**Product**
A six-axis industrial robot arm on its own floor stand, for small welding and handling cells.

**Who needs it and why**
A rental firm places the arm with small factories for months at a time. Operators change often, crashes happen, and every unit is moved by truck and crane several times a year.

**Targets**
- Carries 6 kg, with the tool's centre of mass up to 50 mm ahead of the mounting flange and 50 mm off its axis.
- Reaches at least 1,250 mm from the turning axis to the wrist centre.
- Turns at least 150° each way on its base.
- Base, shoulder and elbow reach 180°/s; the wrist axes reach 350°/s.
- Returns to a taught point within ±0.1 mm.
- Arm and stand together weigh no more than 200 kg.

**Fits**
- Tool flange to ISO 9409-1-31.5-4-M5.
- The arm also bolts straight to customers' machine beds, which have four M16 threads on a 260 mm square.
- The stand lifts that mounting face 140 to 190 mm off the floor and stands within 550 x 550 mm.
- The customer's cabinet supplies 200 V drives, 1.5 kW on average.
- One air line and at least twelve spare wires reach the upper arm.

**Hard use**
- Indoors, 0 to 40 °C, with dust and oil mist.
- Running base, shoulder or elbow into the end of travel at full drive torque does no damage. A worse crash costs one small part.
- Holds its pose when power fails, and remembers its position when unplugged.
- Cables that flex at the base can be replaced without lifting the arm off.

**Business**
- 1,000 a year, at a middle price.
- The maker is a general machine builder. It has no gear grinder, and tooling must pay back at this volume.

## Design

**What the joints must hold**

I start at the tool. Its centre of mass lies 50 mm ahead of the flange and 50 mm off axis. If the flange sits 100 mm from the wrist centre, the load acts at √(150² + 50²) = 158 mm, and 6 kg gives 9.3 N m. The wrist's own weight adds about 1 N m, so bend (J5) and roll (J4) must each hold 10.3 N m. Twist (J6) holds 6 × 9.81 × 0.05 = 2.9 N m.

For reach I take a 150 mm shoulder offset, a 614 mm lower arm and a forearm 640 mm long, set 155 mm above the elbow axis. Stretched out, that is 150 + 614 + √(640² + 155²) = 1,422 mm.

With the arm level I estimate the shoulder load from link masses: 14 kg at 0.31 m, 18 kg at 0.68 m, 9 kg at 1.0 m, 2 kg at 1.3 m and the tool at 1.42 m. The sum is about 360 N m. The same count about the elbow gives about 107 N m.

**Where the elbow motor goes**

I could leave the elbow motor at the shoulder and drive the elbow through a parallel link. That takes weight off the lower arm, but the rods limit how far the arm folds, and they add joints for a crash to knock out of line. With the drive on the elbow the shoulder still needs only 360 N m, so I put it there and need no balancer.

The shoulder gets a 2 kW motor: 6.37 N m × 120 × 0.8 = 611 N m, on a reducer rated at 600. I count on 590 N m, with 1,500 peak. A 750 W motor would give 2.39 × 120 × 0.8 = 229 N m, too little to keep lifting the stretched arm. That size does suit base and elbow, where a ratio of 102 gives 190 N m, 570 peak. The base carries no gravity. At full stretch it turns about 48 kg m², so 570 N m brings it to 180°/s in about 0.26 s.

These three joints use bought cycloidal reducers with their own main bearings. A plain planetary with 3 arcminutes of play would let the wrist wander 1.1 mm at 1.27 m from the shoulder.

**One arm, carried on one side**

A forked lower arm would need a second shoulder bearing and a wider head. I use a single box beside the head, about 104 x 78 mm with walls of 7 mm or more. Its section modulus is about 66 cm³, so 1,500 N m gives 23 MPa. The hand holes are round and lie in the outer wall only, so most of the length stays a closed tube when the base accelerates and twists it.

Everything beyond the shoulder that is cast is A356; all but the covers are heat-treated to T6. Iron would add roughly 15 kg in the lower arm alone. Base and head are cast iron, where weight costs no shoulder torque. At 1,000 a year I expect sand patterns to pay back and pressure-die tools not to. The small covers repeat enough for gravity dies. Sand casting asks for draft, a parting plane and cores with openings; the fitted seats are milled afterwards.

**A slim wrist with little play**

Motors on the wrist itself would make it wide and heavy. I lay two 100 W motors across the forearm, one facing each way, and run a toothed belt down each side. J5 has a 30:40 belt and a 50:1 strain-wave reducer, good for 11 N m against 10.3. J6 turns the corner through mitre gears into a smaller reducer of 7 N m. Each motor plate slides 1.5 mm either way to tension its belt.

The wrist cable should run along the roll axis, so J4's 200 W motor and reducer sit beside it. A 38-tooth pinion drives a 60-tooth gear on a shaft with a 25 mm bore. J4 gives 17 N m. We can't grind flanks, so the gear is split and sprung: six springs of 94 N at 33.5 mm give 19 N m and close the mesh. That exceeds the rated torque but not the 36 N m peak, so the mesh can open briefly in hard acceleration. I accept that, because taught points are reached at low torque.

**Cables through a turning base**

The input gear fills the middle of the base reducer, so the harness can't pass there. It lies in a rolling U-loop in the 53 mm ring between a 166 mm column and the drum's 272 mm bore, on acetal and PET surfaces. A door in the drum gives access. The moving clips sit on a plate that is fixed from above, so the loop can be changed with the head in place.

This is the arm's weakest spot. The bundle is 21 mm thick, and I estimate its tightest bend at about 33 mm, or less if the loop is cut or dressed badly. Robot cables commonly ask for 7.5 diameters or more in motion, 34 mm for the 4.5 mm encoder leads, so a wider bend or a more supple cable must be found before release. I treat the loop as a wearing part, though it is one piece with the harness up to the elbow, which has to be renewed with it. The hoses across shoulder and elbow also flex, the elbow one down to an estimated 50 mm radius, still to be checked against the hose's own limit. Fourteen user wires and a 6 mm air line run through to the elbow.

**Crashes and moves**

Base, shoulder and elbow each have a 16 mm pin of tempered 42CrMo4 in a pressed-on acetal sleeve. The shoulder's is loaded most, when the arm lies level behind and its weight helps the drive: 1,500 + 360 = 1,860 N m at 122 mm is 15.2 kN, acting 21.5 mm from the face, so 328 N m and about 815 MPa. Tempered to 36 HRC, the pin yields at about 1,000 MPa, so a steady push leaves it elastic. A runaway bends it; it is then drawn by its M8 thread and replaced. J4 to J6 have only the controller's limits; if those fail, J4 can tear the cable in its bore. Whether it needs a stop is still to be asked of the buyer.

All six motors have spring-applied brakes and absolute encoders. A battery keeps the encoders' count, and its board takes a new pack before the old one comes off. Two M10 threads on the elbow take eyebolts for the crane. One to DIN 580 lifts 230 kg, against 164 kg with the stand; the thread's hold in the casting has to be worked out, and the shipping bracket isn't in the model yet.

**Stand**

The stand is a welded tube frame with a faced 18 mm top. At peak shoulder torque I estimate 1.6 kN of reaction 450 mm up, so the mounting face sees 1,500 + 1,600 × 0.45 = 2,220 N m. Across 260 mm that is about 4.3 kN on each of two M16 screws, or 6.0 kN on one when the arm tips toward a corner, which is little beside the proof load of some 150 kN for class 12.9.

**Building it**

The stand is welded, then faced, drilled and painted. Base, base reducer, head, base motor, shoulder drive and lower arm follow in that order. Elbow and forearm are built on the bench; the elbow is bolted to the arm, then the forearm slides into the elbow. The main harness goes in last, before the covers and the grease. Two shims at the flange bearing are picked by measurement, which costs labour but keeps the thin cap from bending.

**Check against the brief**

- Payload: not yet shown. J5, the tightest joint, has 11 N m against 10.3 for holding, of which 1 is a guess; the wrist's weight and the torque for moving have to be worked out.
- Reach: met, 1,422 mm.
- Base turn: met, ±170°.
- Speed: the gearing allows 200°/s or more on the main axes and 410°/s or more at the wrist, within the motors' limits. They then run above 3,000 rpm, where rated torque no longer holds, so speed under full load is to be tested.
- Repeatability: to be tested.
- Mass: met, 130 kg for the arm and 34 kg for the stand. My link-by-link estimate is about 10 kg higher and still passes.
- Tool flange and 260 mm bolt square: met, with four M5 on 31.5 mm and four 18 mm holes.
- Stand: met, 165 mm high, with feet covering 480 x 460 mm.
- Supply: 200 V met; 1.5 kW average to be tested on a real work cycle.
- User lines: met, fourteen wires and one air line.
- End stops: not shown for an arm that runs in. A sudden load can double, to 1,630 MPa in the shoulder's pin and just over 100 MPa or more on the sleeves of shoulder and elbow, and speed adds to it. The blow has to be calculated, and these two stops damped, or that pin thickened and both sleeves given broader flats. Under steady full drive torque the pins stay elastic. The shoulder's sleeve then sees 15.2 kN on 16 x 21 mm, about 45 MPa, and the base's 5.8 kN on 16 x 9 mm, about 40 MPa. The elbow's takes 570 + 107 = 677 N m at 87 mm, so 7.8 kN on 16 x 17 mm, about 29 MPa. Urethane would split at that, and larger sleeves would not fit at the base, between reducer and cable loop, so all three are of acetal, which bears about 100 MPa. The base's is round and strikes a cradle. A round one would meet the arm's lugs on a strip some 3.5 mm wide, at about 200 MPa, so those of shoulder and elbow are cut from 26 mm bar and flattened to 22 mm. The shoulder's lugs then bear on 13 x 19 mm, which makes 62 MPa, and the elbow's on 10 x 15 mm, which makes 52 MPa. The sleeves and the pins inside them are to be tested at full drive torque. So are the runaway case and drawing the base's pin with the head in place.
- Holding and memory: brakes and battery are fitted; 4.8 Ah at 6 × 20 µA lasts over four years; brake slip is to be tested.
- Dust, oil mist and temperature: joints are sealed; to be tested.
- Base cable change: met by the layout; loop life is to be tested.
- Price and tooling payback: not costed; both need quotes before release.

design.py (build123d, millimetres) builds the pieces and their assembly, and ends with product, the parts list, where each made piece names the folder of its shop programs. Its other words: bodies: what moves as one, the first standing still; joins: how the copies of a body hold; joints: a tree, each at 0 in the pose drawn; couples: gears, screws, belts and cables; order: each copy with the way it comes from, and how far; show: about six seconds of the product at work; stands: false if it is held, hung or bolted down; mounted: what a wall, door or bench holds; yearly: how many are made in a year; spec: the ratings, loads, sizes and flows of such a product; drives: what moves each axis; tools: tool points with their payload; harnesses: wires and cables with their ends, holds and runs, cut to length. Part 1 of 5:

FILE: design.py
"""Six-axis industrial robot arm on a welded stand. The robot faces -y; its lower arm is carried on the -x side."""
import math
from collections import namedtuple
from functools import cache

from build123d import *


SIDE, FRONT, TOP = Plane.YZ, Plane.XZ, Plane.XY  # sketches in (y, z), (x, z) and (x, y); levels along +x, -y and +z
DRAFT, FIT, PRESS, LEAD = 1.2, 0.04, 0.01, 0.5  # draft of the castings, play of a spigot, interference of a bearing ring, lead-in chamfer

# Axes
SHOULDER_OUT, SHOULDER_UP, ARM_LENGTH, ELBOW_OFFSET, FOREARM_LENGTH, FLANGE_REACH = 150, 450, 614, 155, 640, 100
LEAN = 34
RANGES = {"J1": (-170, 170), "J2": (-90, 155), "J3": (-85, 100), "J4": (-150, 150), "J5": (-45, 180), "J6": (-200, 200)}  # J3 is -175 to +190 against the ground
SPEEDS = {"J1": 220, "J2": 200, "J3": 220, "J4": 410, "J5": 410, "J6": 610}
SHOULDER = (-SHOULDER_OUT, SHOULDER_UP)

# Threads: pitch, tap drill, clearance hole, counterbore, head and key of ISO 4762
Thread = namedtuple("Thread", "pitch core clear sink head key")
PIPE, UNION, GLAND = 9.7, 14, 25  # R 1/8, M14 x 1 and M25 x 1.5
THREADS = {3: Thread(0.5, 2.5, 3.4, 6.2, 5.5, 2.5), 4: Thread(0.7, 3.3, 4.5, 8, 7, 3), 5: Thread(0.8, 4.2, 5.5, 10, 8.5, 4), 6: Thread(1, 5, 6.6, 11, 10, 5),
           8: Thread(1.25, 6.8, 9, 14, 13, 6), 10: Thread(1.5, 8.5, 11, 17.5, 16, 8), 12: Thread(1.75, 10.2, 13, 20, 18, 10), 16: Thread(2, 14, 18, 26, 24, 14),
           PIPE: Thread(0.907, 8.8, 0, 0, 0, 5), UNION: Thread(1, 13, 14.5, 0, 0, 17), GLAND: Thread(1.5, 23.5, 0, 0, 0, 29), 32: Thread(1.5, 30.5, 0, 0, 0, 0)}
WASHER_16, WASHER_8, WASHER_5, WASHER_4, EARTH_WASHER = (17, 30, 4), (8.4, 16, 1.6), (5.3, 10, 1), (4.3, 9, 0.8), (5.3, 10, 0.6)  # EN 14399-5, ISO 7089 and DIN 6798

# Dowels, half in each part, and the pin and key by which the axes are set to zero
STAND_DOWEL, FLANGE_DOWEL, WRIST_DOWEL = (16, 24), (6, 16), (3, 8)
HOME_PIN, HOME_KEY, HOME_KEY_DEPTH = 5, 4, 3
# Case and carrier of a main reducer are centred by their spigots, and only clocked by a diamond pin to DIN 6321, form C.
# Its head is caught between the casting's face and the floor of the reducer's hole
Diamond = namedtuple("Diamond", "d length shank shank_length land")
CASE_DOWEL, CARRIER_DOWEL = Diamond(6, 7, 4, 6, 1), Diamond(8, 10, 6, 9, 1.6)
CARRIER_DOWEL_R, DIAMOND_SLOPE, DIAMOND_END_PLAY = 29, 30, 0.3

# Hard stops of J1 to J3: a padded pin in a deep socket. It bears the drive's peak torque elastically, and bends to take up a runaway, after which it is renewed.
PAD_D, PAD_L, PAD_STOCK = 22, 32, 26  # the pads of J2 and J3 are cut from thicker bar, which makes their flats broad
STOP_PIN, STOP_SOCKET, STOP_TIGHT, STOP_HEAD = 16, 35, 0.04, (19, 3)

# Stand
STAND, STAND_BACK, STAND_PLATE, STAND_HOLE = 380, 20, 18, 200
TUBE, TUBE_LOW, TUBE_WALL, TUBE_R, POST = 50.8, 38.1, 3, 4, 134
RAIL = STAND - 2 * TUBE
FOOT, FOOT_T, FOOT_AT, ANCHOR_AT, ANCHOR_HOLE = 120, 12.7, (180, 170), (35, 0), 18

# Servo motors, each with brake and absolute encoder; flange on z = 0, shaft along +z
Motor = namedtuple("Motor", "frame pilot pilot_l pcd screw flange stator brake length cap shaft shoulder reach key end_screw plug")
MOTOR_2000 = Motor(130, 110, 5, 145, 8, 12, 84, 116, 152, 84, 22, 8, 32, 6, 5, 28)
MOTOR_750 = Motor(80, 70, 3, 90, 6, 8, 68, 100, 126, 56, 16, 8, 32, 5, 5, 21)
MOTOR_200 = Motor(60, 50, 2.5, 70, 4, 7, 52, 73, 98, 42, 8, 3.5, 13.3, 2, 3, 0)
MOTOR_100 = Motor(60, 50, 2.5, 70, 4, 7, 36, 57, 80, 42, 8, 3.5, 13.3, 2, 3, 0)
KEY_RISE = {2: 0.8, 5: 2, 6: 2.5}  # DIN 6885: how far a key stands out of its shaft
SIGNAL_PLUG, SOCKET_BOSS, SOCKET_BACK, SOCKET_APART = 15, (34, 13), 20, 8
MOTOR_FLUTE, MOTOR_FLUTES, MOTOR_TIES = (7, 2.5), (-16, 0, 16), 106  # on the J2 motor: the flutes between its ribs, and the circle of its tie screws

# Cycloidal reducers; carrier face on z = 0, motor at -gap
Cycloid = namedtuple("Cycloid", "flange body carrier length start thick pcd count screw inner_pcd inner_step inner_screw module teeth motor gap wall clock lean")
RV1 = Cycloid(160, 134, 122, 62, 12, 14, 148, 16, 6, 96, 24, 10, 1, 46, MOTOR_750, 55, 26, 0, 0)
RV2 = Cycloid(192, 160, 140, 62, 5, 16, 176, 16, 8, 88, 28, 12, 1, 54, MOTOR_2000, 62, 22, 0, LEAN)
RV3 = Cycloid(140, 114, 106, 54, 5, 12, 127, 12, 5, 90, 24, 8, 0.8, 46, MOTOR_750, 55, 26, 90, LEAN)
RING_PINS, INPUT_TEETH, BACKLASH, GEAR_FACE, INPUT_HUB, INPUT_WALL, INPUT_BORE = 40, 18, 0.06, 12, 33, 6, 28
KEY_RELIEF = (6, 3.15)  # groove in which the slotting tool runs out: more than the bore, and width
PIN_D, THROW, THROW_D, DISC_LEVELS = 5, 0.9, 17, (24, 34, 44)
RECESS, SPIGOT, CASE_STEP, CORD, GROOVE = 3, 10, 8, 1.5, (2.1, 1.2)

# Strain-wave reducers with their own output bearing; flange seat on z = 0, output toward +z
WAVE_RATIO, WAVE_FLANGE, WAVE_FLANGE_T, WAVE_BODY, WAVE_BODY_L, WAVE_HUB, WAVE_OUT, WAVE_PCD, WAVE_HUB_PCD, WAVE_PILOT = 50, 76, 5, 62, 17, 42, 20, 69, 34, 2
WAVE_RECESS, WAVE_SHAFT, WAVE_WAYS, GREASE_BORE = 54, 18, (4, 17), 22  # grease reaches the flexspline through ways in its hub: diameter and circle

# The J6 reducer is a component set of size 14, without a bearing; back of its circular spline on z = 0
MINI_BODY, MINI_SPLINE_T, MINI_PCD, MINI_BACK, MINI_OUT, MINI_CUP, MINI_ROOM = 50, 6, 44, 5, 23.5, 36, 38
MINI_BOSS, MINI_BOSS_T, MINI_BOSS_PCD, MINI_BORE, MINI_WAYS = 23, 2.4, 17, 11, (3, 21)

# Base
BASE_SIDE, BASE_T, BASE_BOLTS, BASE_CORNER, SPOT_D = 300, 20, 260, 20, 33
DOWELS_16, DOWELS_12 = [(-132, -100), (132, -100)], [(102, -132)]
DRUM, DRUM_BORE, DRUM_TOP, RIM, RIM_H, FLOOR = 288, 272, 184, 300, 12, 12
COLUMN, COLUMN_BORE, COLUMN_WEB = 166, 146, (112, 122)
TURN_FACE = 190  # J1 carrier face
COLUMN_TOP = TURN_FACE - RV1.start - RV1.thick
BOX_HALF, BOX_BACK, BOX_Z, BOX_WALL, BOX_RIM = 97, 262, (4, 178), 8, 15
CABLE_DOOR = (-82, 50, 168)  # x from, x to, top; a hand reaches through it to the head's sole
BUTTRESS_FACE, BASE_EARTH_Z = 106, 82  # on the column, behind the cable door
BUTTRESS = [(36, COLUMN_BORE / 2, 0), (17, BUTTRESS_FACE, 12)]
CORBEL_FACE, CORBEL_Z = 111, (100, 142)  # the head of the buttress, slotted for the stop block
CORBEL = [(66, 46, 0), (60, 94, 10), (36, CORBEL_FACE, 10)]
# The J1 stop pin bends at 28 kN at most; the block's nose bears twice that. Levels: sole, top of the foot, top of the nose
TURN_STOP_R, TURN_OVERRUN, STOP_BLOCK, STOP_BLOCK_AT, STOP_BLOCK_Z, STOP_NOSE, STOP_BLOCK_SCREWS = 98, 0.75, (70, 24), (0, 97), (130, 150, 164), (22, 19), 46
OUTLET_X, OUTLET_Z, OUTLET_RIB, OUTLET_WAY, WEEP, WEEP_AT = -56, 10, 22, 10, 6, (-66, 66)  # the J1 grease outlet and the drain of the cable ring
TURN_SEAL, TURN_SEAL_Z = (282, 295), 179  # V-ring on the rim
GLIDE, GLIDE_T, GLIDE_ANGLES, GLIDE_SCREW_R, GLIDE_SCREWS = (178, 258), 1.5, (-164, 64), 95, (-156, -60, 34)
GUIDE, GUIDE_T, GUIDE_ARC, GUIDE_SCREWS, GUIDE_TURNS = (190, 217), 19.05, 74, 50, (-135, -45, 31)  # arcs under the head
# The J1 loop's bend never comes between 60 and 205 degrees; there a rest and a shelf carry its upper leg
SHELF, SHELF_T, SHELF_Z, SHELF_EDGE, SHELF_ARC, SHELF_TURN, SHELF_SCREWS, SHELF_LUG = (222, 260), 9.53, 159.5, 3, 76, 162, 56, (16, 16)
REST, REST_R, REST_SCREWS = (84, 54), 25, [(-8, 115), (8, 115)]
DRUM_LINER_T, DRUM_LINER_Z, DRUM_LINER_TURN, DRUM_LINER_ARCS = 1, (22, CABLE_DOOR[2], 183), -164, (228, 358)  # full height beside the bend, a band from there on
BASE_MARK, HEAD_MARK, BASE_MARK_X, TURN_HOME = (-165, -138, 156, 178), (-165, -138, 189, 203), (-16, 16), (0, -157)

# Connector plate, battery and its board
PLATE_T, PANEL, PANEL_Z = 4.76, (192, 170), 91
INLETS, INLET_BODY, INLET_CUT, INLET_HOLES, INLET_HOOD, INLET_H = [(-34, 44), (-34, -44)], (113, 43), (86, 35), (103, 32), 93, 27  # heavy-duty bulkhead housing, size 16 B
USER_AT, AIR_AT, EARTH_AT, INLET_BACK = (-58, 0), (-18, 0), (12, 0), 12
UNION_BACK, UNION_THREAD, UNION_FRONT, UNION_HEX = 18, 15, 17, 4
HATCH_AT, HATCH, HATCH_WINDOW, HATCH_HOLES = (54, 0), (58, 140), (46, 116), (44, 128)
PACK, PACK_AT, STRAP_T, STRAP_W, STRAP_R, STRAP_FOOT, STRAP_TAB = (50, 29, 15), -18, 1.21, 16, 1.5, 12, (20, 10)
BOARD, BOARD_T, BOARD_AT, BOARD_HOLES, STANDOFF, PILLAR_STUD = (42, 32), 1.6, 39, [(-16.5, 0), (16.5, 0)], 8, 4

# Head
DISC_D, DISC_Z = 304, DRUM_TOP + 3
TURN_MOTOR_Z, TURN_BOSS = TURN_FACE + RV1.gap, 132
DISC = [(0, DISC_Z), (DISC_D, DISC_Z), (DISC_D, 200, 6), (TURN_BOSS + 6, 210, 10), (TURN_BOSS, TURN_MOTOR_Z + 1.5, 4), (0, TURN_MOTOR_Z + 6)]
HEAD_FACE, BARREL_R, HEAD_EDGE = -35, 107, 12
LIFT_FACE = HEAD_FACE + RECESS  # J2 carrier face
UPRIGHT_SIDE = [(*SHOULDER, BARREL_R), (-290, 200, -145), (-126, 170, 16), (-40, 170, 16), (60, 290, -106)]
UPRIGHT_FRONT = [(HEAD_FACE, 100), (74, 100), (74, 345, 120), (37, 450, 160), (37, 600), (HEAD_FACE, 600)]
HEAD_ROOM, HEAD_ROOM_X = [(-186, 335, 10), (-140, 250, 30), (-132, 214, 8), (-78, 214, 8), (-78, 258, 8), (-58, 272, 8), (-58, 362, 10), (-176, 362, 10)], (-23, 56)
BARREL_ROOM, BARREL_THROAT, STOP_BOSS = (128, 192, 4), (-150, -98, 350, 380), (44, 45)  # ring: inside, outside, end; boss: diameter, length
HEAD_WINDOW, HEAD_VENT, TURN_SEAT = (-8, 28, 222, 256), (300, 345), (-72, 72, -42, 134)
WING_PLAN, WING_FRONT = [(0, -140), (50, -140, 30), (172, -112, 8), (172, -40, 8), (70, 0, 30), (0, 2)], [(0, 190), (118, 195, 20), (180, 232), (180, 256), (0, 262)]
WING_ROOM, WING_ROOM_X, WING_HOLES = (-116, -62, 216, 244), (48, 132), [(-92, 240), (-60, 240)]
CRADLE, CRADLE_SIDE = [(0, 200), (156, 200), (137, 322, 14), (0, 336)], (-103, -73, 236, 350)
MARK_LUG, MARK_LUG_X, LIFT_HOME_R = (-168, -132, 545, 592), (HEAD_FACE + 6, 0), 126
DUCT, DUCT_X = [(-68, 190, 4), (80, 190, 6), (80, 302, 18), (-92, 302, 8), (-92, 252, 8), (-68, 240, 8)], (-165, -92)
DUCT_ROOM, DUCT_ROOM_X = [(-60, 199, 5), (72, 199, 5), (72, 293, 10), (-83, 293, 5), (-83, 257, 5), (-60, 245, 8)], (-155, -100)
DUCT_WINDOW = [(-52, 206, 8), (64, 206, 8), (64, 288, 12), (-74, 288, 8), (-74, 256, 8), (-52, 238, 8)]
DUCT_LID = [(-64, 194, 5), (76, 194, 5), (76, 298, 15), (-88, 298, 5), (-88, 254, 5), (-64, 240, 8)]
DUCT_SCREWS = [(-57, 201), (6, 201), (69, 201), (70, 245), (68, 289), (12, 292), (-81, 291)]
DUCT_MOUTH, DUCT_SLOT, DUCT_EXITS = (-156, -112, -80, -16), (-140, -100, -8, 66), [(52, 272), (52, 232)]  # exits of the J1 and J2 leads
GROMMET_Z, GROMMET_T, GROMMET_PLAY = 294, 6, 0.05
BRIDGE = [(-69, 196), (-57, 196), (-57, 303, 6), (-93, 303, 8), (-93, 251, 8), (-69, 239, 8)]
BRIDGE_FOOT, BRIDGE_FOOT_X = [(-86, 194), (-60, 194), (-60, 228), (-82, 226, 6)], -116
LIFT_STOP_R = 122

# Harness
TRUNK, BRANCH, HOSE, LOOP_R = 21, 17, 29, 121
WRIST_CABLE, CLIP_T, CLIP_W, GLAND_L, FITTING_D, FITTING_FOOT, FITTING_R, FITTING_L = 10, 2, 14, 24, 40, 5, 36, 18
FITTING_TURNS = (-25, 45)
SADDLE, SADDLE_X, SADDLE_R, HEAD_SADDLE, HEAD_SADDLE_TILT, ARM_SADDLE = 34, -119.5, 14, (-31, 264), 28, (0, 278)
CUSHION_L, CUSHION_OUT, CUSHION_SQUEEZE, CUSHION_SLIT = 25, 15, 0.5, 1.5  # each saddle squeezes a cushion, the hose's end and a bush onto the wires
FLOOR_CLIP_Z, ARM_CLIP, ARM_CLIP_X = 46, (-12, 384), -113
LOOP_PLATE, LOOP_PLATE_ARC, LOOP_PLATE_T, LOOP_PLATE_TURN, LOOP_CLIPS, LOOP_SCREWS = (180, 220), 48, 7.94, 96, (-20, 20), (0, 11)  # moving anchor of the J1 loop
LOOP_PLATE_R = sum(LOOP_PLATE) / 4
LEADS, LEAD_BUSH = {"power": (8.5, -2.9), "encoder": (4.5, 4.9)}, 18  # sheathed leads of J1 to J3: diameter, and place in a gland's or clip's insert
PILLAR, DECK_Z, DECK_PILLARS, ELBOW_PILLAR, ELBOW_PILLAR_X = (40, 8), 204, [(16, 98), (112, 20)], (45, -70), 99  # length and stud; they carry the leads' clips

# Lower arm; rows: place along the arm, half depth, outer side, radius of the outer edges
ARM_PARTING, ARM_INNER, ARM_WALL, ARM_FLAT = -100, -93, 7, -169
ARM_ROWS = [(25, 89, -106, 5), (60, 82, -121, 12), (95, 70, -146, 17), (130, 61, -164, 19), (165, 56, -170, 19), (200, 54, -171, 19), (235, 53, -171, 19),
            (270, 53, -171, 19), (305, 52, -171, 19), (340, 52, -171, 19), (375, 51, -171, 19), (410, 51, -171, 19), (445, 50, -171, 19), (480, 50, -168, 19),
            (515, 49, -157, 17), (550, 48, -136, 13), (585, 47, -118, 10)]
HUB_R, HUB_X, TOP_HUB_R, TOP_HUB_X, HUB_FLOOR = 106, (-108, -45), 73, (-122, -72), 10
ARM_MOUTH = [(-64, 72, 10), (64, 72, 10), (42, 170, 26), (-42, 170, 26)]
ARM_ROOT, ARM_LIP = [(ARM_INNER, 60), (-114, 60), (-114, 178, 20), (ARM_INNER, 252)], (-158, 150, 200)  # floor and roof are thicker where the mouth opens the box
ARM_LID, ARM_LID_AT, ARM_LID_HOLES, LID_T = (64, 236), 296, (46, 218), 1.9
ARM_WINDOW, ARM_WINDOWS = 42, [(0, 318), (0, 384)]  # round, so that the arm stays a closed box in torsion
ARM_EARTH, ARM_EARTH_X = (-12, 324), -111
ARM_OUTLET, ARM_OUTLET_X, OUTLET_SEAT = (0, 455), -167, 48
LIFT_LUGS = [(-17.8, 17.8, 168), (277.2, 297, 136)]  # degrees forward of the arm, and reach
ELBOW_LUGS, ARM_MARK, ARM_MARK_X = [(15.5, 40.5, 94), (244.5, 270, 94)], (-48, -30, 484, 506), -80
ARM_STEPS, ARM_STEPS_X = [(-40, 516), (-40, 572), (-57, 572), (-57, 536, 2), (-52, 536, 1), (-52, 516, 2)], (-121, -95)  # on the front, under the upper hub
ELBOW_STOP_R, ELBOW_STOP_ANGLE = 87, 135
ELBOW_HOME, HOME_EAR, HOME_EAR_X = (81, 7), 9, -50  # radius and angle from J3

# Elbow casing; its origin lies on J4 above J3, and levels run forward
ELBOW_AXIS, ELBOW_FACE, ELBOW_BOSS = (0, -ELBOW_OFFSET), -58, 128
ROLL_MODULE, ROLL_TEETH, PINION_TEETH, PINION_ANGLE = 1.5, 60, 38, -55
ROLL_CENTRES = ROLL_MODULE * (ROLL_TEETH + PINION_TEETH) / 2
PINION_AT = (ROLL_CENTRES * math.cos(math.radians(PINION_ANGLE)), ROLL_CENTRES * math.sin(math.radians(PINION_ANGLE)))
CASING_BACK, CASING_FRONT, CASING_R, NOSE, LOBE_R, LOBE_FRONT = -72, 172, 64, 140, 50, 92
WEB, WEB_X = [(*ELBOW_AXIS, 68), (54, -30, 13), (-146, -48, 13), (-140, -146, -70)], (-52, 8)
SIDE_BOX = [(-20, -168, 68, -59, 58), (-52, -164, 64, -58, 57), (-83, -140, 57, -56, 55), (-114, -95, 45, -50, 49)]  # x, y from, y to, z from, z to
SIDE_FACE = SIDE_BOX[-1][0]
SIDE_ROOM = [(-59, -150, 54, -49, 48), (-82, -130, 49, -48, 47), (-104, -100, 41, -44, 43)]
SIDE_PLATE, SIDE_PLATE_T, SIDE_PLATE_AT, SIDE_WINDOW, SIDE_HOLES = (124, 88), 6.35, (-24, 0), (94, 72), (110, 68)
SIDE_OUTLET, SIDE_USER, SIDE_AIR = (16, -16), (30, 22), (-24, 22)
BULKHEAD, GEAR_ROOM, PINION_ROOM, PINION_ROOM_FRONT, REAR_ROOM = (30, 46), 102, 68, 79, (53, 42)
REAR_SCREWS, REAR_COVER, COVER_WALL = [(-41, 41), (41, 41), (70, -13), (2, -105), (-45, -37)], 25, 3.5
GLAND_AT, GLAND_X = (45, 8), 78
FEEDER, FEEDER_AT, FEEDER_Z, FEEDER_T, FEEDER_PAD, FEEDER_HOLES = (100, 70), (0, -100), 72, 6.35, (64, 64), (44, 44)
EYEBOLTS = [(-21, 0), (21, 0)]  # the arm is hoisted by two M10 eyebolts through the feeder bracket, with the elbow over its centre of gravity
NOSE_BAND = (136, 7)  # turned band at the seam of casing and roll housing

# Forearm roll
CROSS, CROSS_AT, TAIL, TAIL_AT, TAIL_SEAL = (60, 90, 13), 166, (35, 47, 7), 38, (32, 47, 7)
ROLL_SEAL, ROLL_SEAL_AT, HOUSING_FRONT, HOUSING_SPIGOT, HOUSING_PCD, RETAINER, RETAINER_PCD = (68, 85, 8), 181, 197, 112, 126, (82, 110, 4), 101
HOUSING_PLAY = 0.4  # the spigot is only a guide: the tail bearing centres the cartridge before the housing is screwed tight
SHAFT_BORE, SHAFT_BODY, SHAFT_BACK, SHAFT_FRONT, SHAFT_FLANGE, SHAFT_FLANGE_T, SHAFT_PILOT, FOREARM_PCD = 25, 57, 27, 204, 90, 8, (40, 4), 78
LINER, LINER_BORE, LINER_BACK, LINER_COLLAR, LINER_PLAY = 24.8, 21, 24, (33, 2), 0.1
GEAR_AT, GEAR_BORE, GEAR_PCD, PINION_L, LOCK_NUT, ADAPTER_T = (55, 65), 38, 46, 26, (60, 80, 11), 10
# Six springs of 94 N turn the scissor gear against the roll gear with 19 N m, more than J4's rated torque, so that the two grip the pinion's teeth without play.
# A setting pin holds their teeth in line until they mesh, and is drawn out through a plugged way in the bulkhead.
# Bores and faces are ground after hardening. The flanks stay as hobbed, for the shop has no gear grinder
SCISSOR_FLOAT = 0.2
SCISSOR_AT, SCISSOR_BORE, SETTING_PIN, SETTING_AT = (GEAR_AT[1] + SCISSOR_FLOAT / 2, 73), 53, 4, (35, 210)
SCISSOR_SHOULDER = SCISSOR_AT[1] + SCISSOR_FLOAT / 2
Coil = namedtuple("Coil", "wire outer turns free fitted")
SPRING, SPRING_COUNT, SPRING_R, SPRING_PLAY, POCKET_R = Coil(1.5, 8, 6, 19, 16), 6, 33.5, 0.2, 1.7

NIP, FLOAT = 0.2, 0.4  # a clamped bearing ring of full width stands proud by the first, a floating one clears its shoulder by the second

# Forearm; its origin is the wrist centre
FORE_R, FORE_CROWN, FORE_BACK, FORE_HALF, FORK, THROAT, LEDGE, LEDGE_R = 48, 3, 284, 44, 31, 100, 37, 39
FORE_END, FORE_FLANGE_T, FORE_END_WALL = FOREARM_LENGTH - SHAFT_FRONT, 12, 16
LEDGE_NOSE = (FORE_BACK + 10, 0, 33)  # room for the J5 motor plate to slide back
NECK = [(0, 296), (86, 296), (64, 362, 60), (64, FORE_END - FORE_FLANGE_T, 2), (SHAFT_FLANGE, FORE_END - FORE_FLANGE_T, 1), (SHAFT_FLANGE, FORE_END), (0, FORE_END)]
NECK_ROOM = [(0, 300), (72, 300), (52, 360, 40), (52, FORE_END - FORE_END_WALL, 6), (SHAFT_BORE + 3, FORE_END - FORE_END_WALL), (SHAFT_BORE + 3, FORE_END + 40), (0, FORE_END + 40)]
BAY_HALF, BAY_R, BAY_FRONT, MOTOR_WINDOW, PLUG_SLOT, TIE_BAR = 29, 43, 107, (67, 63), 40, (334, 6, 8)
COVER_H, COVER_BEVEL, COVER_SEAT, COVER_SCREW_R, COVER_SCREW_Y = 16, (7, 15), 6, 43.5, (57, 190)
BELT_PITCH, BELT_W, BELT_BACK, BELT_AT, BEND_BELT, TWIST_BELT, SMALL_PULLEY, LARGE_PULLEY = 4.5, 6, 1.1, 46, 158, 100, 30, 40  # S4.5M, in teeth
PULLEY_AT, PULLEY_HUB, PULLEY_STEPS = 40.5, 12.5, (4, 5, 10, 12.5)
# S4.5M tooth form: each flank is an arc about the other flank's foot on the pitch line
PITCH_LINE, TOOTH_W, TOOTH_H, GROOVE_FLANK, GROOVE_ROOT, GROOVE_TIP = 0.38, 2.93, 1.71, 3.02, 0.82, 0.5
PULLEY_CAP_T, PULLEY_CAP_FLOOR, END_WASHER = 1, 2, (12, 1.9)
MOTOR_PLATE, MOTOR_PLATE_T, PLATE_SCREWS, PLATE_SLIDE = [(-49, -36, 4), (16, -36, 4), (33, -28, 4), (46, -6, 4), (46, 6, 4), (33, 28, 4), (16, 36, 4), (-49, 36, 4)], 4.76, [(-41, -29), (-41, 29), (38.5, 0)], 3

# Wrist
WRIST_R, WRIST_HALF, WRIST_NECK, WRIST_FOOT, WRIST_RECESS = 47, 28, 30, 53, 65
WRIST_FLAT, WRIST_FACETS = 45, (-36, 0, 36)
BLOCK, BLOCK_R, BLOCK_END, BLOCK_HOLES = (58, 62), 9, 90, (44, 46)
CHAMBER, CHAMBER_X, QUILL, QUILL_FLANGE, QUILL_PCD, MINI_AT = 42, (-21, 12), 23, (37, 4), 30, WRIST_FOOT - MINI_SPLINE_T / 2
TWIST_INLET = 46  # grease enters behind the wave generator, passes it and the flexspline, and leaves through the tool flange
TWIST_SEAL, TWIST_SEAL_AT, SUPPORT_SEAL, CAP_NOSE, BEND_HOME = (10, 14, 3), 31, (28, 37, 4), (42, 28.5), (40, 13)
TRUNNION, TRUNNION_T, TRUNNION_PCD, SUPPORT, SUPPORT_AT, SMALL_BEARING = 58, 4, 50, (25, 37, 7), 33, (8, 16, 5)
MITRE_TEETH, MITRE_FACE, MITRE_BORE, MITRE_HUB, MITRE_BACK, MITRE_SCREW, COLLAR, MITRE_FLAT = 20, 4.5, 6, 15, 20, 16.5, (10.5, 1.5), 2.5  # module 1
INNER_BEARING, TWIST_SEAT = MITRE_BACK + COLLAR[1], MINI_AT - MINI_BACK
QUILL_SEAT = TWIST_SEAT - QUILL_FLANGE[1]
FLANGE_BEARING, FLANGE_SEAL, CLAMP_RING, TWIST_CAP_AT, LIGHT_NIP = (25, 41, 8), (40, 47, 4), (30, 1.9), 82, 0.02
FLANGE_SHIM, HOUSING_SHIM, SHIM_T = (26, 30), (36, 40), 0.5  # picked so that each ring of the flange bearing stands proud by the light nip
FLANGE_BEARING_AT, FLANGE_SEAL_AT = MINI_AT + MINI_OUT + CLAMP_RING[1], BLOCK_END - FLANGE_SEAL[2]
FLANGE_SHOULDER = FLANGE_BEARING_AT + FLANGE_BEARING[2]
FLANGE, FLANGE_PCD, FLANGE_BORE, FLANGE_PIN = 40, 31.5, (20, 6), 5  # ISO 9409-1-31.5-4-M5


# ---------------------------------------------------------------- sketches and features
CUT, KEEP, ASIDE = Mode.SUBTRACT, Mode.INTERSECT, Mode.PRIVATE


def polar(radius, degrees, at=(0, 0)):
    return at[0] + radius * math.cos(math.radians(degrees)), at[1] + radius * math.sin(math.radians(degrees))


def ring(pcd, count, start=None, at=(0, 0)):
    """A bolt circle; it straddles the axes unless start is given."""
    return [polar(pcd / 2, (180 / count if start is None else start) + 360 * k / count, at) for k in range(count)]


def corners(size, at=(0, 0)):
    return [(at[0] + a * size[0] / 2, at[1] + b * size[1] / 2) for a, b in ((-1, -1), (1, -1), (1, 1), (-1, 1))]


def outline(points):
    """A sketch through corners (a, b) or (a, b, radius)."""
    with BuildSketch() as sketch:
        with BuildLine():
            Polyline(*[p[:2] for p in points], close=True)
        make_face()
        for p in points:
            if len(p) > 2 and p[2]:
                fillet(sketch.vertices().sort_by_distance((p[0], p[1], 0))[0], p[2])
    return sketch.sketch.face()


def rounded(size, radius=0, at=(0, 0)):
    return outline([(*p, radius) for p in corners(size, at)])


def span(a0, a1, b0, b1, radius=0):
    return rounded((a1 - a0, b1 - b0), radius, ((a0 + a1) / 2, (b0 + b1) / 2))


def circle(d, at=(0, 0)):
    return Face(Wire.make_circle(d / 2)).moved(Pos(*at))


def wrap(circles):
    """The outline of a band laid anticlockwise round circles (a, b, radius); one of negative radius presses on it from outside."""
    pairs = list(zip(circles, circles[1:] + circles[:1]))
    normals = [math.degrees(math.atan2(q[1] - p[1], q[0] - p[0]) - math.acos((p[2] - q[2]) / math.dist(p[:2], q[:2]))) for p, q in pairs]
    with BuildSketch() as sketch:
        with BuildLine():
            for k, (p, q) in enumerate(pairs):
                turn = (normals[k] - normals[k - 1]) % 360 - (360 if p[2] < 0 else 0)
                ThreePointArc(*[polar(p[2], normals[k - 1] + turn * share, p) for share in (0, 0.5, 1)])
                Line(polar(p[2], normals[k], p), polar(q[2], normals[k], q))
        make_face()
    return sketch.sketch.face()


def gear_outline(module, teeth):
    """Involute teeth of 20 degrees, the first on +x; they run a little past the blank."""
    pitch, angle = module * teeth / 2, math.radians(20)
    base, root, tip = pitch * math.cos(angle), pitch - 1.25 * module, pitch + 1.1 * module
    involute = lambda r: math.tan(math.acos(min(base / r, 1))) - math.acos(min(base / r, 1))
    half = lambda r: math.degrees((math.pi * module / 2 - BACKLASH) / (2 * pitch) + involute(pitch) - involute(r))
    flank, step = (max(base, root), pitch, tip), 360 / teeth
    with BuildSketch() as sketch:
        edges = []
        for k in range(teeth):
            for side in (-1, 1):
                edges.append(Edge.make_three_point_arc(*[polar(r, k * step + side * half(r)) for r in flank]))
                if base > root:
                    edges.append(Edge.make_line(*[polar(r, k * step + side * half(r)) for r in (root, base)]))
            edges.append(Edge.make_line(polar(tip, k * step - half(tip)), polar(tip, k * step + half(tip))))
            edges.append(Edge.make_line(polar(root, k * step + half(root)), polar(root, (k + 1) * step - half(root))))
        make_face(edges)
    return sketch.sketch.face()


def prism(plane, sketch, start, end, mode=Mode.ADD):
    """Extrudes a sketch between two levels of a plane."""
    return extrude(plane.offset(start) * sketch, abs(end - start), dir=plane.z_dir * math.copysign(1, end - start), mode=mode)


def disc(plane, d, start, end, at=(0, 0), mode=Mode.ADD):
    return prism(plane, circle(d, at), start, end, mode)


def turned(plane, profile, at=(0, 0), mode=Mode.ADD):
    """Revolves a profile of (diameter, level) or (diameter, level, radius) about the plane's normal."""
    centre = plane.from_local_coords((*at, 0))
    half = Plane(centre, x_dir=plane.y_dir, z_dir=plane.x_dir) * outline([(p[0] / 2, *p[1:]) for p in profile])
    return revolve(half, Axis(centre, plane.z_dir), mode=mode)


def stepped(start, *steps, inside=False, lead=LEAD):
    """The profile of steps (diameter, level at which it ends) from a level on, with a chamfer on each edge that stands out."""
    way, out, points = math.copysign(1, steps[-1][1] - start), -1 if inside else 1, []
    for k, (d, end) in enumerate(steps):
        proud = [d and (not 0 <= n < len(steps) or (d - steps[n][0]) * out > 2 * lead) for n in (k - 1, k + 1)]
        points += [(d - 2 * lead * out, start), (d, start + way * lead)] if proud[0] else [(d, start)]
        points += [(d, end - way * lead), (d - 2 * lead * out, end)] if proud[1] else [(d, end)]
        start = end
    return points


def sleeve(outside, inside=None, plane=TOP):
    """A turned body between an outer and an inner profile that run the same way."""
    return turned(plane, outside + (inside or [(0, outside[0][1]), (0, outside[-1][1])])[::-1])


def drafted(sketch, start, end, edge=0, draft=DRAFT):
    """A side sketch drawn along x with draft, and with its far edge rounded."""
    body = Solid.extrude_taper(sketch, (0, 0, abs(end - start)), draft)
    if edge:
        body = body.fillet(edge, body.faces().sort_by(Axis.Z)[-1].edges())
    return SIDE.offset(start) * (body if end > start else body.mirror(TOP))


def parted(sketch, sides, edge=0, parting=0):
    """The same, to both sides of a parting."""
    return drafted(sketch, parting, sides[0], edge).fuse(drafted(sketch, parting, sides[1], edge))


def blend(part, radius):
    """Rounds the corner that the last feature made with the body."""
    fillet(part.edges(Select.NEW), radius)


# A group of like holes. They start at a level of a plane, on a face that looks along way times its normal.
Holes = namedtuple("Holes", "plane level way points d depth thread thread_depth sink above through ream", defaults=(0, 0, 0, 0, False, 0))
# A round seat with a lead-in, from its mouth to its floor.
Seat = namedtuple("Seat", "plane at d mouth floor")


def tapped(plane, level, way, points, size, depth, through=False):
    thread = THREADS[size]
    return Holes(plane, level, way, points, thread.core, depth if through else depth + 3 * thread.pitch, size, depth, through=through)


def bolted(plane, level, way, points, size, grip, above=0):
    """Clearance holes; the heads bear at the level, in counterbores that reach so far above it."""
    return Holes(plane, level, way, points, THREADS[size].clear, grip, sink=THREADS[size].sink if above else 0, above=above, through=True)


def washered(plane, level, way, points, size, grip, above):
    """The same, sunk further for the hardened washer that keeps a head from settling into aluminium."""
    _, outside, thickness = {5: WASHER_5, 8: WASHER_8}[size]
    return bolted(plane, level - way * thickness, way, points, size, grip - thickness, above + thickness)._replace(sink=outside + 1)


def plain(plane, level, way, points, d, depth):
    return Holes(plane, level, way, points, d, depth, through=True)


def reamed(plane, level, way, points, d, depth, through=False):
    return Holes(plane, level, way, points, d - (0.5 if d > 13 else 0.2), depth if through else depth + 1, 0, depth, through=through, ream=d)


def sunk_end(dowel):
    """Diameter and length of the end that is pressed in."""
    return (dowel.shank, dowel.shank_length) if isinstance(dowel, Diamond) else (dowel[0], dowel[1] / 2)


def dowelled(plane, level, way, points, dowel):
    d, length = sunk_end(dowel)
    return reamed(plane, level, way, points, d, length + 0.5)


def diamond_socket(level, way, at, pin):
    """A reducer's flat-bottomed hole for the head of a diamond pin."""
    return plain(TOP, level, way, [at], pin.d, pin.length + DIAMOND_END_PLAY)


def earth_point(plane, level, way, at):
    """An M5 thread in a bare spot face."""
    return tapped(plane, level - 2 * way, way, [at], 5, 9)._replace(sink=13, above=3)


def spot_faced(holes, d, above=6):
    return holes._replace(sink=d, above=above)


def port(plane, level, way, at, depth, size=PIPE):
    """A grease way with the thread for its plug."""
    return Holes(plane, level, way, [at], THREADS[size].core, depth, size, min(depth, 10), through=True)


def spots(holes, lift=0):
    """The mouth of each hole, with z out of the work."""
    plane = holes.plane
    return [Plane(plane.from_local_coords((*p, holes.level + holes.way * lift)), x_dir=plane.x_dir, z_dir=plane.z_dir * holes.way).location for p in holes.points]


def drill(*groups):
    tools = []
    for h in groups:
        mouth = h.thread or h.ream or h.d
        profile = [(0, h.above), (h.sink, h.above), (h.sink, 0), (mouth, 0)] if h.sink else [(0, 1), (mouth, 1)]
        if 0 < h.thread_depth < h.depth:
            profile += [(mouth, -h.thread_depth), (h.d, -h.thread_depth)]
        profile += [(profile[-1][0], -h.depth), (0, -h.depth - (0 if h.through else h.d / 2 / math.tan(math.radians(70))))]
        tool = turned(TOP, profile, mode=ASIDE).solid()
        tools += [tool.moved(spot) for spot in spots(h)]
    add(tools, mode=CUT)


def bore(*seats):
    for s in seats:
        way = math.copysign(LEAD, s.floor - s.mouth)
        turned(s.plane, [(0, s.mouth - way), (s.d + 4 * LEAD, s.mouth - way), (s.d, s.mouth + way), (s.d, s.floor), (0, s.floor)], s.at, CUT)


def keyway(shaft, key, start, end):
    prism(TOP, span(0, keyway_top(shaft, key), -key / 2, key / 2), start, end, CUT)


def keyway_top(shaft, key):
    return shaft / 2 + KEY_RISE[key] + 0.2


def hexagon(across, start, end, mode=Mode.ADD):
    prism(TOP, outline(ring(across / math.cos(math.radians(30)), 6, 0)), start, end, mode)


def pulley_d(teeth):
    return teeth * BELT_PITCH / math.pi - 2 * PITCH_LINE


def belt_centres(belt, small, large):
    free = (belt - (small + large) / 2) * BELT_PITCH
    return (free + math.sqrt(free ** 2 - 2 * ((large - small) * BELT_PITCH / math.pi) ** 2)) / 4


def both_sides(half):
    return half + [(-a, *rest) for a, *rest in half[::-1]]


def shifted(point, by):
    return point[0] + by[0], point[1] + by[1]


def clip_reach(d):
    """From the screw of a cable clip to the middle of its bundle: across and up."""
    return d / 2 + 9, d / 2 + 2


# ---------------------------------------------------------------- frames of the links and drives
BASE = Pos(0, 0, FOOT_T + POST + STAND_PLATE)
ARM = BASE * Pos(0, *SHOULDER) * Rot(-LEAN, 0, 0)
ELBOW = ARM * Pos(0, 0, ARM_LENGTH) * Rot(LEAN, 0, 0) * Pos(0, 0, ELBOW_OFFSET)
FORE = ELBOW * Pos(0, -FOREARM_LENGTH, 0)
ARM_TOP = (0, ARM_LENGTH)
BEND_MOTOR_Y, TWIST_MOTOR_Y = belt_centres(BEND_BELT, SMALL_PULLEY, LARGE_PULLEY), belt_centres(TWIST_BELT, SMALL_PULLEY, SMALL_PULLEY)


def facing(plane, level, way, at=(0, 0), turn=0):
    """A place on a plane, with z along way times its normal."""
    return spots(Holes(plane, level, way, [at], 0, 0))[0] * Rot(0, 0, turn)


DRIVE_1 = BASE * facing(TOP, TURN_FACE, -1, turn=-90)
DRIVE_2 = BASE * facing(SIDE, LIFT_FACE, -1, SHOULDER)
DRIVE_3 = ELBOW * facing(SIDE, ELBOW_FACE + RECESS, -1, ELBOW_AXIS)
ROLL = ELBOW * facing(FRONT, 0, 1)
DRIVE_4 = ELBOW * facing(FRONT, BULKHEAD[0], 1, PINION_AT)
DRIVE_5 = FORE * facing(SIDE, LEDGE, -1)
LEFT, RIGHT, DOWN = FORE * facing(SIDE, 0, -1), FORE * facing(SIDE, 0, 1), FORE * facing(TOP, 0, -1)
DRIVE_6 = DOWN * Pos(0, 0, MINI_AT)
PLATES = [FORE * facing(SIDE, LEDGE, 1, (BEND_MOTOR_Y, 0)), FORE * facing(SIDE, -LEDGE, -1, (TWIST_MOTOR_Y, 0), 180)]
MOTORS = {"J1": DRIVE_1 * Pos(0, 0, -RV1.gap), "J2": DRIVE_2 * Pos(0, 0, -RV2.gap), "J3": DRIVE_3 * Pos(0, 0, -RV3.gap),
          "J4": DRIVE_4 * Pos(0, 0, -WAVE_FLANGE_T - ADAPTER_T), "J5": PLATES[0] * Rot(0, 0, 90), "J6": PLATES[1] * Rot(0, 0, 90)}
PANEL_PLACE = BASE * facing(FRONT, -BOX_BACK - PLATE_T, 1, (0, PANEL_Z))  # z points into the base
HATCH_PLACE = PANEL_PLACE * Pos(*HATCH_AT, -PLATE_T)
SIDE_PLACE = ELBOW * facing(SIDE, SIDE_FACE - SIDE_PLATE_T, 1, SIDE_PLATE_AT)  # z points into the casing


# ---------------------------------------------------------------- holes and seats
def carrier_points(rv, turn=90, at=(0, 0)):
    return [polar(rv.inner_pcd / 2, turn + side + k * rv.inner_step, at) for side in (0, 180) for k in (-1, 0, 1)]


def saddle_points(at, tilt=0):
    return ring(SADDLE + 2 * STRAP_T + STRAP_FOOT + 2, 2, tilt, at)


def stop_socket(plane, level, at):
    return reamed(plane, level, -1, [at], STOP_PIN, STOP_SOCKET)


def key_slot(start, end):
    return wrap([(*start, HOME_KEY / 2), (*end, HOME_KEY / 2)])


def ring_seat(plane, at, bore_d, face, way):
    """The recess for an O-ring round the mouth of a bore, on a face that looks along way."""
    return Seat(plane, at, bore_d + 0.6 + 2 * GROOVE[0], face, face - way * GROOVE[1])


def input_room(rv):
    return rv.motor.shaft + 2 * INPUT_WALL + 6


PANEL_SCREWS = corners((PANEL[0] - 14, PANEL[1] - 14)) + [(0, s * (PANEL[1] / 2 - 7)) for s in (-1, 1)] + [(s * (PANEL[0] / 2 - 7), 0) for s in (-1, 1)]
COVER_SCREWS = [(y, s * COVER_SCREW_R) for y in COVER_SCREW_Y for s in (-1, 1)] + [(-COVER_SCREW_R, 0)] + [polar(COVER_SCREW_R, s * 60, (FORE_BACK, 0)) for s in (-1, 1)]
ELBOW_STOP_AT = polar(ELBOW_STOP_R, 270 - ELBOW_STOP_ANGLE, ELBOW_AXIS)
BRACKET_Z, BRACKET_LEVEL, BRACKET, BRACKET_HOLES = 46, -62, (26, 22), [(-7, 0), (7, 0)]  # tie bracket behind the roll shaft

STOP_BLOCK_HOLES = {"base": bolted(TOP, STOP_BLOCK_Z[0] + 9.5, 1, ring(STOP_BLOCK_SCREWS, 2, 0, STOP_BLOCK_AT), 10, 9.5, 11)}
SHELF_HOLES = {"base": bolted(TOP, SHELF_T - 5, 1, [polar(sum(SHELF) / 4, side * SHELF_SCREWS / 2) for side in (-1, 1)], 4, SHELF_T - 5, 6)}
REST_HOLES = bolted(TOP, 0, -1, REST_SCREWS, 5, GUIDE_T)
STAND_HOLES = {"base": tapped(TOP, STAND_PLATE, 1, corners((BASE_BOLTS, BASE_BOLTS), (0, -STAND_BACK)), 16, STAND_PLATE, True),
               "dowel": reamed(TOP, STAND_PLATE, 1, [shifted(p, (0, -STAND_BACK)) for p in DOWELS_16], STAND_DOWEL[0], STAND_PLATE, True)}
BASE_HOLES = {
    "foot": Holes(TOP, BASE_T - 1, 1, corners((BASE_BOLTS, BASE_BOLTS)), THREADS[16].clear, BASE_T - 1, sink=SPOT_D, above=4, through=True),
    "large dowel": reamed(TOP, 0, -1, DOWELS_16, STAND_DOWEL[0], BASE_T + 3, True),
    "small dowel": reamed(TOP, 0, -1, DOWELS_12, 12, BASE_T + 3, True),
    "reducer": tapped(TOP, COLUMN_TOP, 1, ring(RV1.pcd, RV1.count), RV1.screw, 13),
    "reducer dowel": dowelled(TOP, COLUMN_TOP, 1, [(0, RV1.pcd / 2)], CASE_DOWEL),
    "glide": tapped(TOP, 0, -1, [polar(GLIDE_SCREW_R, a) for a in GLIDE_SCREWS], 4, FLOOR, True),
    "weep": plain(TOP, 0, -1, [WEEP_AT], WEEP, FLOOR),
    "stop": tapped(TOP, STOP_BLOCK_Z[0], 1, STOP_BLOCK_HOLES["base"].points, 10, 18),
    "shelf": spot_faced(tapped(TOP, SHELF_Z - SHELF_T, 1, [polar(sum(SHELF) / 4, SHELF_TURN + side * SHELF_SCREWS / 2) for side in (-1, 1)], 4, 9), 26, 3),
    "rest": tapped(FRONT, -CORBEL_FACE, -1, REST_SCREWS, 5, 13),
    "clip": tapped(FRONT, -BUTTRESS_FACE, -1, [(0, FLOOR_CLIP_Z)], 6, 11),
    "earth": earth_point(FRONT, -BUTTRESS_FACE - 2, -1, (0, BASE_EARTH_Z)),
    "home": reamed(TOP, BASE_MARK[3], 1, [TURN_HOME], HOME_PIN, 10),
    "grease way": Holes(TOP, COLUMN_WEB[1], 1, [(OUTLET_X, 0)], OUTLET_WAY, COLUMN_WEB[1] - OUTLET_Z),
    "grease": port(SIDE, -BASE_SIDE / 2, -1, (0, OUTLET_Z), BASE_SIDE / 2 + OUTLET_X + 5)._replace(through=False),
    "panel": tapped(FRONT, -BOX_BACK, -1, [shifted(p, (0, PANEL_Z)) for p in PANEL_SCREWS], 6, 11),
}
BASE_SEATS = {"reducer": Seat(TOP, (0, 0), RV1.body, COLUMN_TOP, COLUMN_TOP - SPIGOT - 1)}
GUIDE_HOLES = {"head": bolted(TOP, 4.5, -1, [polar(sum(GUIDE) / 4, side * GUIDE_SCREWS / 2) for side in (-1, 1)], 4, GUIDE_T - 4.5, 5)}

HEAD_HOLES = {
    "J1 carrier": bolted(TOP, TURN_FACE + RV1.wall, 1, carrier_points(RV1, 0), RV1.inner_screw, RV1.wall, RV1.gap - RV1.wall + 18),
    "J1 motor": tapped(TOP, TURN_MOTOR_Z, 1, ring(MOTOR_750.pcd, 4), MOTOR_750.screw, 14),
    "J2 carrier": bolted(SIDE, LIFT_FACE + RV2.wall, 1, carrier_points(RV2, at=SHOULDER), RV2.inner_screw, RV2.wall),
    "J2 motor": tapped(SIDE, LIFT_FACE + RV2.gap, 1, ring(MOTOR_2000.pcd, 4, at=SHOULDER), MOTOR_2000.screw, 16),
    "J1 dowel": dowelled(TOP, TURN_FACE, -1, [(CARRIER_DOWEL_R, 0)], CARRIER_DOWEL),
    "J2 dowel": dowelled(SIDE, LIFT_FACE, -1, [polar(CARRIER_DOWEL_R, 270, SHOULDER)], CARRIER_DOWEL),
    "J1 home": reamed(TOP, HEAD_MARK[2], -1, [TURN_HOME], HOME_PIN, HEAD_MARK[3] - HEAD_MARK[2], True),
    "J2 home": reamed(SIDE, MARK_LUG_X[1], 1, [polar(LIFT_HOME_R, 90, SHOULDER)], HOME_PIN, MARK_LUG_X[1] - MARK_LUG_X[0], True),
    "shipping": tapped(SIDE, WING_PLAN[2][0], 1, WING_HOLES, 10, 20),
    "J1 stop": stop_socket(TOP, DISC_Z, (0, -TURN_STOP_R)),
    "J2 stop": stop_socket(SIDE, HEAD_FACE, polar(LIFT_STOP_R, 270, SHOULDER)),
    "loop plate": spot_faced(bolted(TOP, DECK_Z, 1, [polar(LOOP_PLATE_R, LOOP_PLATE_TURN + a) for a in LOOP_SCREWS], 6, DECK_Z - DISC_Z), 14),
    "rear pillar": spot_faced(tapped(TOP, DECK_Z, 1, DECK_PILLARS[:1], 6, DECK_Z - DISC_Z - LOOP_PLATE_T, True), 14),
    "side pillar": spot_faced(tapped(TOP, DECK_Z - 2, 1, DECK_PILLARS[1:], 6, PILLAR[1] + 1), 14),
    "guides": tapped(TOP, DISC_Z, -1, [polar(sum(GUIDE) / 4, turn + side * GUIDE_SCREWS / 2) for turn in GUIDE_TURNS for side in (-1, 1)], 4, 7),
    "saddle": tapped(SIDE, SADDLE_X, -1, saddle_points(HEAD_SADDLE, HEAD_SADDLE_TILT), 5, 11),
    "lid": tapped(SIDE, DUCT_X[0], -1, DUCT_SCREWS, 4, 8),
    "exit": tapped(SIDE, DUCT_X[1], 1, DUCT_EXITS, GLAND, DUCT_X[1] - DUCT_ROOM_X[1], True),
    "J1 grease": port(FRONT, -TURN_BOSS / 2 - 1, -1, (0, 232), TURN_BOSS / 2 - 10),
    "J1 inlet": port(TOP, TURN_MOTOR_Z, 1, (-14, 48), RV1.gap),
    "J2 grease": port(TOP, SHOULDER_UP + BARREL_R, 1, (16, -SHOULDER_OUT), BARREL_R - 50),
}
HEAD_SEATS = {
    "J1 carrier": Seat(TOP, (0, 0), RV1.carrier, DISC_Z, TURN_FACE),
    "J1 motor": Seat(TOP, (0, 0), MOTOR_750.pilot, TURN_MOTOR_Z, TURN_MOTOR_Z - MOTOR_750.pilot_l - GROOVE[1]),
    "J1 input": Seat(TOP, (0, 0), input_room(RV1), TURN_FACE, TURN_MOTOR_Z - 4),
    "J2 carrier": Seat(SIDE, SHOULDER, RV2.carrier, HEAD_FACE, LIFT_FACE),
    "J2 seal": ring_seat(SIDE, SHOULDER, MOTOR_2000.pilot, LIFT_FACE + RV2.gap, 1),
    "J2 motor": Seat(SIDE, SHOULDER, MOTOR_2000.pilot, LIFT_FACE + RV2.gap - GROOVE[1], LIFT_FACE + RV2.wall),
    "J2 input": Seat(SIDE, SHOULDER, input_room(RV2), LIFT_FACE, LIFT_FACE + RV2.wall + 1),
}
HUB_SEAT, TOP_HUB_SEAT = LIFT_FACE - RV2.start - RV2.thick, ELBOW_FACE + RECESS - RV3.start - RV3.thick
ARM_HOLES = {
    "J2 case": washered(SIDE, HUB_X[0] + 8, -1, ring(RV2.pcd, RV2.count), RV2.screw, HUB_SEAT - HUB_X[0] - 8, 32),
    "J3 case": washered(SIDE, TOP_HUB_X[0] + 5, -1, ring(RV3.pcd, RV3.count, at=ARM_TOP), RV3.screw, TOP_HUB_SEAT - TOP_HUB_X[0] - 5, 24),
    "lid": tapped(SIDE, ARM_FLAT, -1, corners(ARM_LID_HOLES, (0, ARM_LID_AT)), 4, ARM_LIP[0] - ARM_FLAT, True),
    "saddle": tapped(SIDE, SADDLE_X, -1, saddle_points(ARM_SADDLE), 5, 11),
    "saddle ways": plain(SIDE, ARM_FLAT, -1, saddle_points(ARM_SADDLE), THREADS[5].sink, ARM_WALL + 1),  # the saddle lies deep in the arm, which lengthens the J2 hose's bend
    "earth": earth_point(SIDE, ARM_EARTH_X, -1, ARM_EARTH),
    "clip": tapped(SIDE, ARM_CLIP_X, -1, [ARM_CLIP], 6, 12),
    "J2 dowel": dowelled(SIDE, HUB_SEAT, 1, [polar(RV2.pcd / 2, -RV2.clock)], CASE_DOWEL),
    "J3 dowel": dowelled(SIDE, TOP_HUB_SEAT, 1, [polar(RV3.pcd / 2, -RV3.clock, ARM_TOP)], CASE_DOWEL),
    "J2 home": reamed(SIDE, HUB_X[1] - 1, 1, [(0, LIFT_HOME_R)], HOME_PIN, 10),
    "J3 home": reamed(SIDE, TOP_HUB_X[1] - 1, 1, [polar(*ELBOW_HOME, ARM_TOP)], HOME_PIN, TOP_HUB_X[1] - 1 - ARM_PARTING, True),
    "outlet": tapped(SIDE, ARM_OUTLET_X, -1, [ARM_OUTLET], 32, 12, True),
    "J2 grease": port(SIDE, HUB_X[0], -1, (0, 0), HUB_FLOOR),
    "J3 grease": port(SIDE, TOP_HUB_X[0], -1, ARM_TOP, HUB_FLOOR),
}
ARM_SEATS = {
    "J2 flange": Seat(SIDE, (0, 0), RV2.flange + 2, HUB_X[1], HUB_SEAT),
    "J2 case": Seat(SIDE, (0, 0), RV2.body, HUB_SEAT, HUB_SEAT - SPIGOT - 1),
    "J3 case": Seat(SIDE, ARM_TOP, RV3.body, TOP_HUB_SEAT, TOP_HUB_SEAT - SPIGOT - 1),
}
ELBOW_MOTOR_X = ELBOW_FACE + RECESS + RV3.gap
CASING_HOLES = {
    "J3 carrier": washered(SIDE, ELBOW_FACE + RECESS + RV3.wall, 1, carrier_points(RV3, 0, ELBOW_AXIS), RV3.inner_screw, RV3.wall, RV3.gap - RV3.wall + WEB_X[1] + 1),
    "J3 motor": tapped(SIDE, ELBOW_MOTOR_X, 1, ring(MOTOR_750.pcd, 4, at=ELBOW_AXIS), MOTOR_750.screw, 14),
    "J3 dowel": dowelled(SIDE, ELBOW_FACE + RECESS, -1, [polar(CARRIER_DOWEL_R, 180, ELBOW_AXIS)], CARRIER_DOWEL),
    "J3 home": reamed(SIDE, HOME_EAR_X, -1, [polar(*ELBOW_HOME, ELBOW_AXIS)], HOME_PIN, 10),
    "J3 stop": stop_socket(SIDE, ELBOW_FACE, ELBOW_STOP_AT),
    "housing": tapped(FRONT, CASING_FRONT, 1, ring(HOUSING_PCD, 8), 5, 14),
    "J4 reducer": tapped(FRONT, BULKHEAD[0], -1, ring(WAVE_PCD, 8, at=PINION_AT), 3, 10),
    "cover": tapped(FRONT, CASING_BACK, -1, REAR_SCREWS, 4, 10),
    "bracket": tapped(FRONT, BRACKET_LEVEL, -1, [shifted(p, (0, BRACKET_Z)) for p in BRACKET_HOLES], 4, 8),
    "side plate": tapped(SIDE, SIDE_FACE, -1, corners(SIDE_HOLES, SIDE_PLATE_AT), 4, SIDE_ROOM[-1][0] - SIDE_FACE, True),
    "feeder": tapped(TOP, FEEDER_Z, 1, corners(FEEDER_HOLES, FEEDER_AT), 6, 12),
    "eyebolt": tapped(TOP, FEEDER_Z, 1, [shifted(p, FEEDER_AT) for p in EYEBOLTS], 10, 16),
    "gland": Holes(SIDE, GLAND_X, 1, [GLAND_AT], THREADS[GLAND].core, 34, GLAND, 12, through=True),
    "pillar": tapped(SIDE, ELBOW_PILLAR_X, 1, [ELBOW_PILLAR], 6, PILLAR[1] + 1),
    "J3 grease": port(TOP, -ELBOW_OFFSET - WEB[0][2], -1, (-25, 0), WEB[0][2] - 12),
    "J4 grease": port(TOP, CASING_R, 1, (0, -56), 16),
    "J4 drain": port(FRONT, LOBE_FRONT, 1, shifted(PINION_AT, (4, -16)), LOBE_FRONT - PINION_ROOM_FRONT),
    "setting": port(FRONT, BULKHEAD[0], -1, polar(SETTING_AT[0], SETTING_AT[1] + PINION_ANGLE), BULKHEAD[1] - BULKHEAD[0]),
}
CASING_SEATS = {
    "J3 carrier": Seat(SIDE, ELBOW_AXIS, RV3.carrier, ELBOW_FACE, ELBOW_FACE + RECESS),
    "J3 motor": Seat(SIDE, ELBOW_AXIS, MOTOR_750.pilot, ELBOW_MOTOR_X, ELBOW_MOTOR_X - MOTOR_750.pilot_l - GROOVE[1]),
    "J3 input": Seat(SIDE, ELBOW_AXIS, input_room(RV3), ELBOW_FACE + RECESS, ELBOW_MOTOR_X - 4),
    "housing seal": ring_seat(FRONT, (0, 0), HOUSING_SPIGOT, CASING_FRONT, 1),
    "housing": Seat(FRONT, (0, 0), HOUSING_SPIGOT, CASING_FRONT - GROOVE[1], CASING_FRONT - 17),
    "tail": Seat(FRONT, (0, 0), TAIL[1], BULKHEAD[0], BULKHEAD[1]),
    "J4 reducer": Seat(FRONT, PINION_AT, WAVE_BODY, BULKHEAD[0], BULKHEAD[1] + 1),
}
FOREARM_HOLES = {
    "flange": tapped(FRONT, -FORE_END, -1, ring(FOREARM_PCD, 8), 5, FORE_FLANGE_T, True),
    "dowel": dowelled(FRONT, -FORE_END, -1, [(0, -FOREARM_PCD / 2)], FLANGE_DOWEL),
    "home": reamed(SIDE, LEDGE, 1, [BEND_HOME], HOME_PIN, LEDGE - FORK, True),
    "right cover": tapped(SIDE, FORE_HALF, 1, COVER_SCREWS, 4, 8),
    "left cover": tapped(SIDE, -FORE_HALF, -1, COVER_SCREWS, 4, 8),
    "right eye": tapped(SIDE, LEDGE, 1, ring(WAVE_PCD, 8), 3, LEDGE - FORK, True),
    "left eye": tapped(SIDE, -LEDGE, -1, ring(WAVE_PCD, 8), 3, LEDGE - FORK, True),
    "right plate": tapped(SIDE, LEDGE, 1, [(BEND_MOTOR_Y + a, b) for a, b in PLATE_SCREWS], 4, LEDGE - BAY_HALF, True),
    "left plate": tapped(SIDE, -LEDGE, -1, [(TWIST_MOTOR_Y - a, b) for a, b in PLATE_SCREWS], 4, LEDGE - BAY_HALF, True),
}
FOREARM_SEATS = {
    "right eye": Seat(SIDE, (0, 0), WAVE_BODY, LEDGE, FORK - 1),
    "left eye": Seat(SIDE, (0, 0), WAVE_BODY, -LEDGE, 1 - FORK),
    "pilot": Seat(FRONT, (0, 0), SHAFT_PILOT[0], -FORE_END, SHAFT_PILOT[1] + LINER_COLLAR[1] + LINER_PLAY - FORE_END),
}
BEND_FACE = LEDGE - WAVE_OUT
WRIST_HOLES = {
    "output": bolted(SIDE, CHAMBER_X[1], -1, ring(WAVE_HUB_PCD, 8), 3, BEND_FACE - CHAMBER_X[1]),
    "trunnion": tapped(SIDE, CHAMBER_X[0], -1, ring(TRUNNION_PCD, 6, 0), 3, 7),
    "block": tapped(TOP, -WRIST_FOOT, -1, corners(BLOCK_HOLES), 4, 14),
    "quill": tapped(TOP, -QUILL_SEAT, -1, ring(QUILL_PCD, 4), 3, 8),
    "inlet": port(FRONT, WRIST_FLAT, 1, (0, 0), WRIST_FLAT - 18, 6),
    "vent": port(FRONT, -WRIST_FLAT, -1, (0, 0), WRIST_FLAT - 18, 6),
    "J6 inlet": port(FRONT, WRIST_NECK, 1, (0, -TWIST_INLET), WRIST_NECK - MINI_BODY / 2 + 1, 6),
    "J5 grease": plain(SIDE, BEND_FACE, 1, [(0, 0)], GREASE_BORE, BEND_FACE - CHAMBER_X[1]),
    "dowel": reamed(SIDE, BEND_FACE, 1, [(WAVE_HUB_PCD / 2, 0)], WRIST_DOWEL[0], BEND_FACE - CHAMBER_X[1], True),
    "home": reamed(SIDE, WRIST_HALF, 1, [BEND_HOME], HOME_PIN, 8),
}
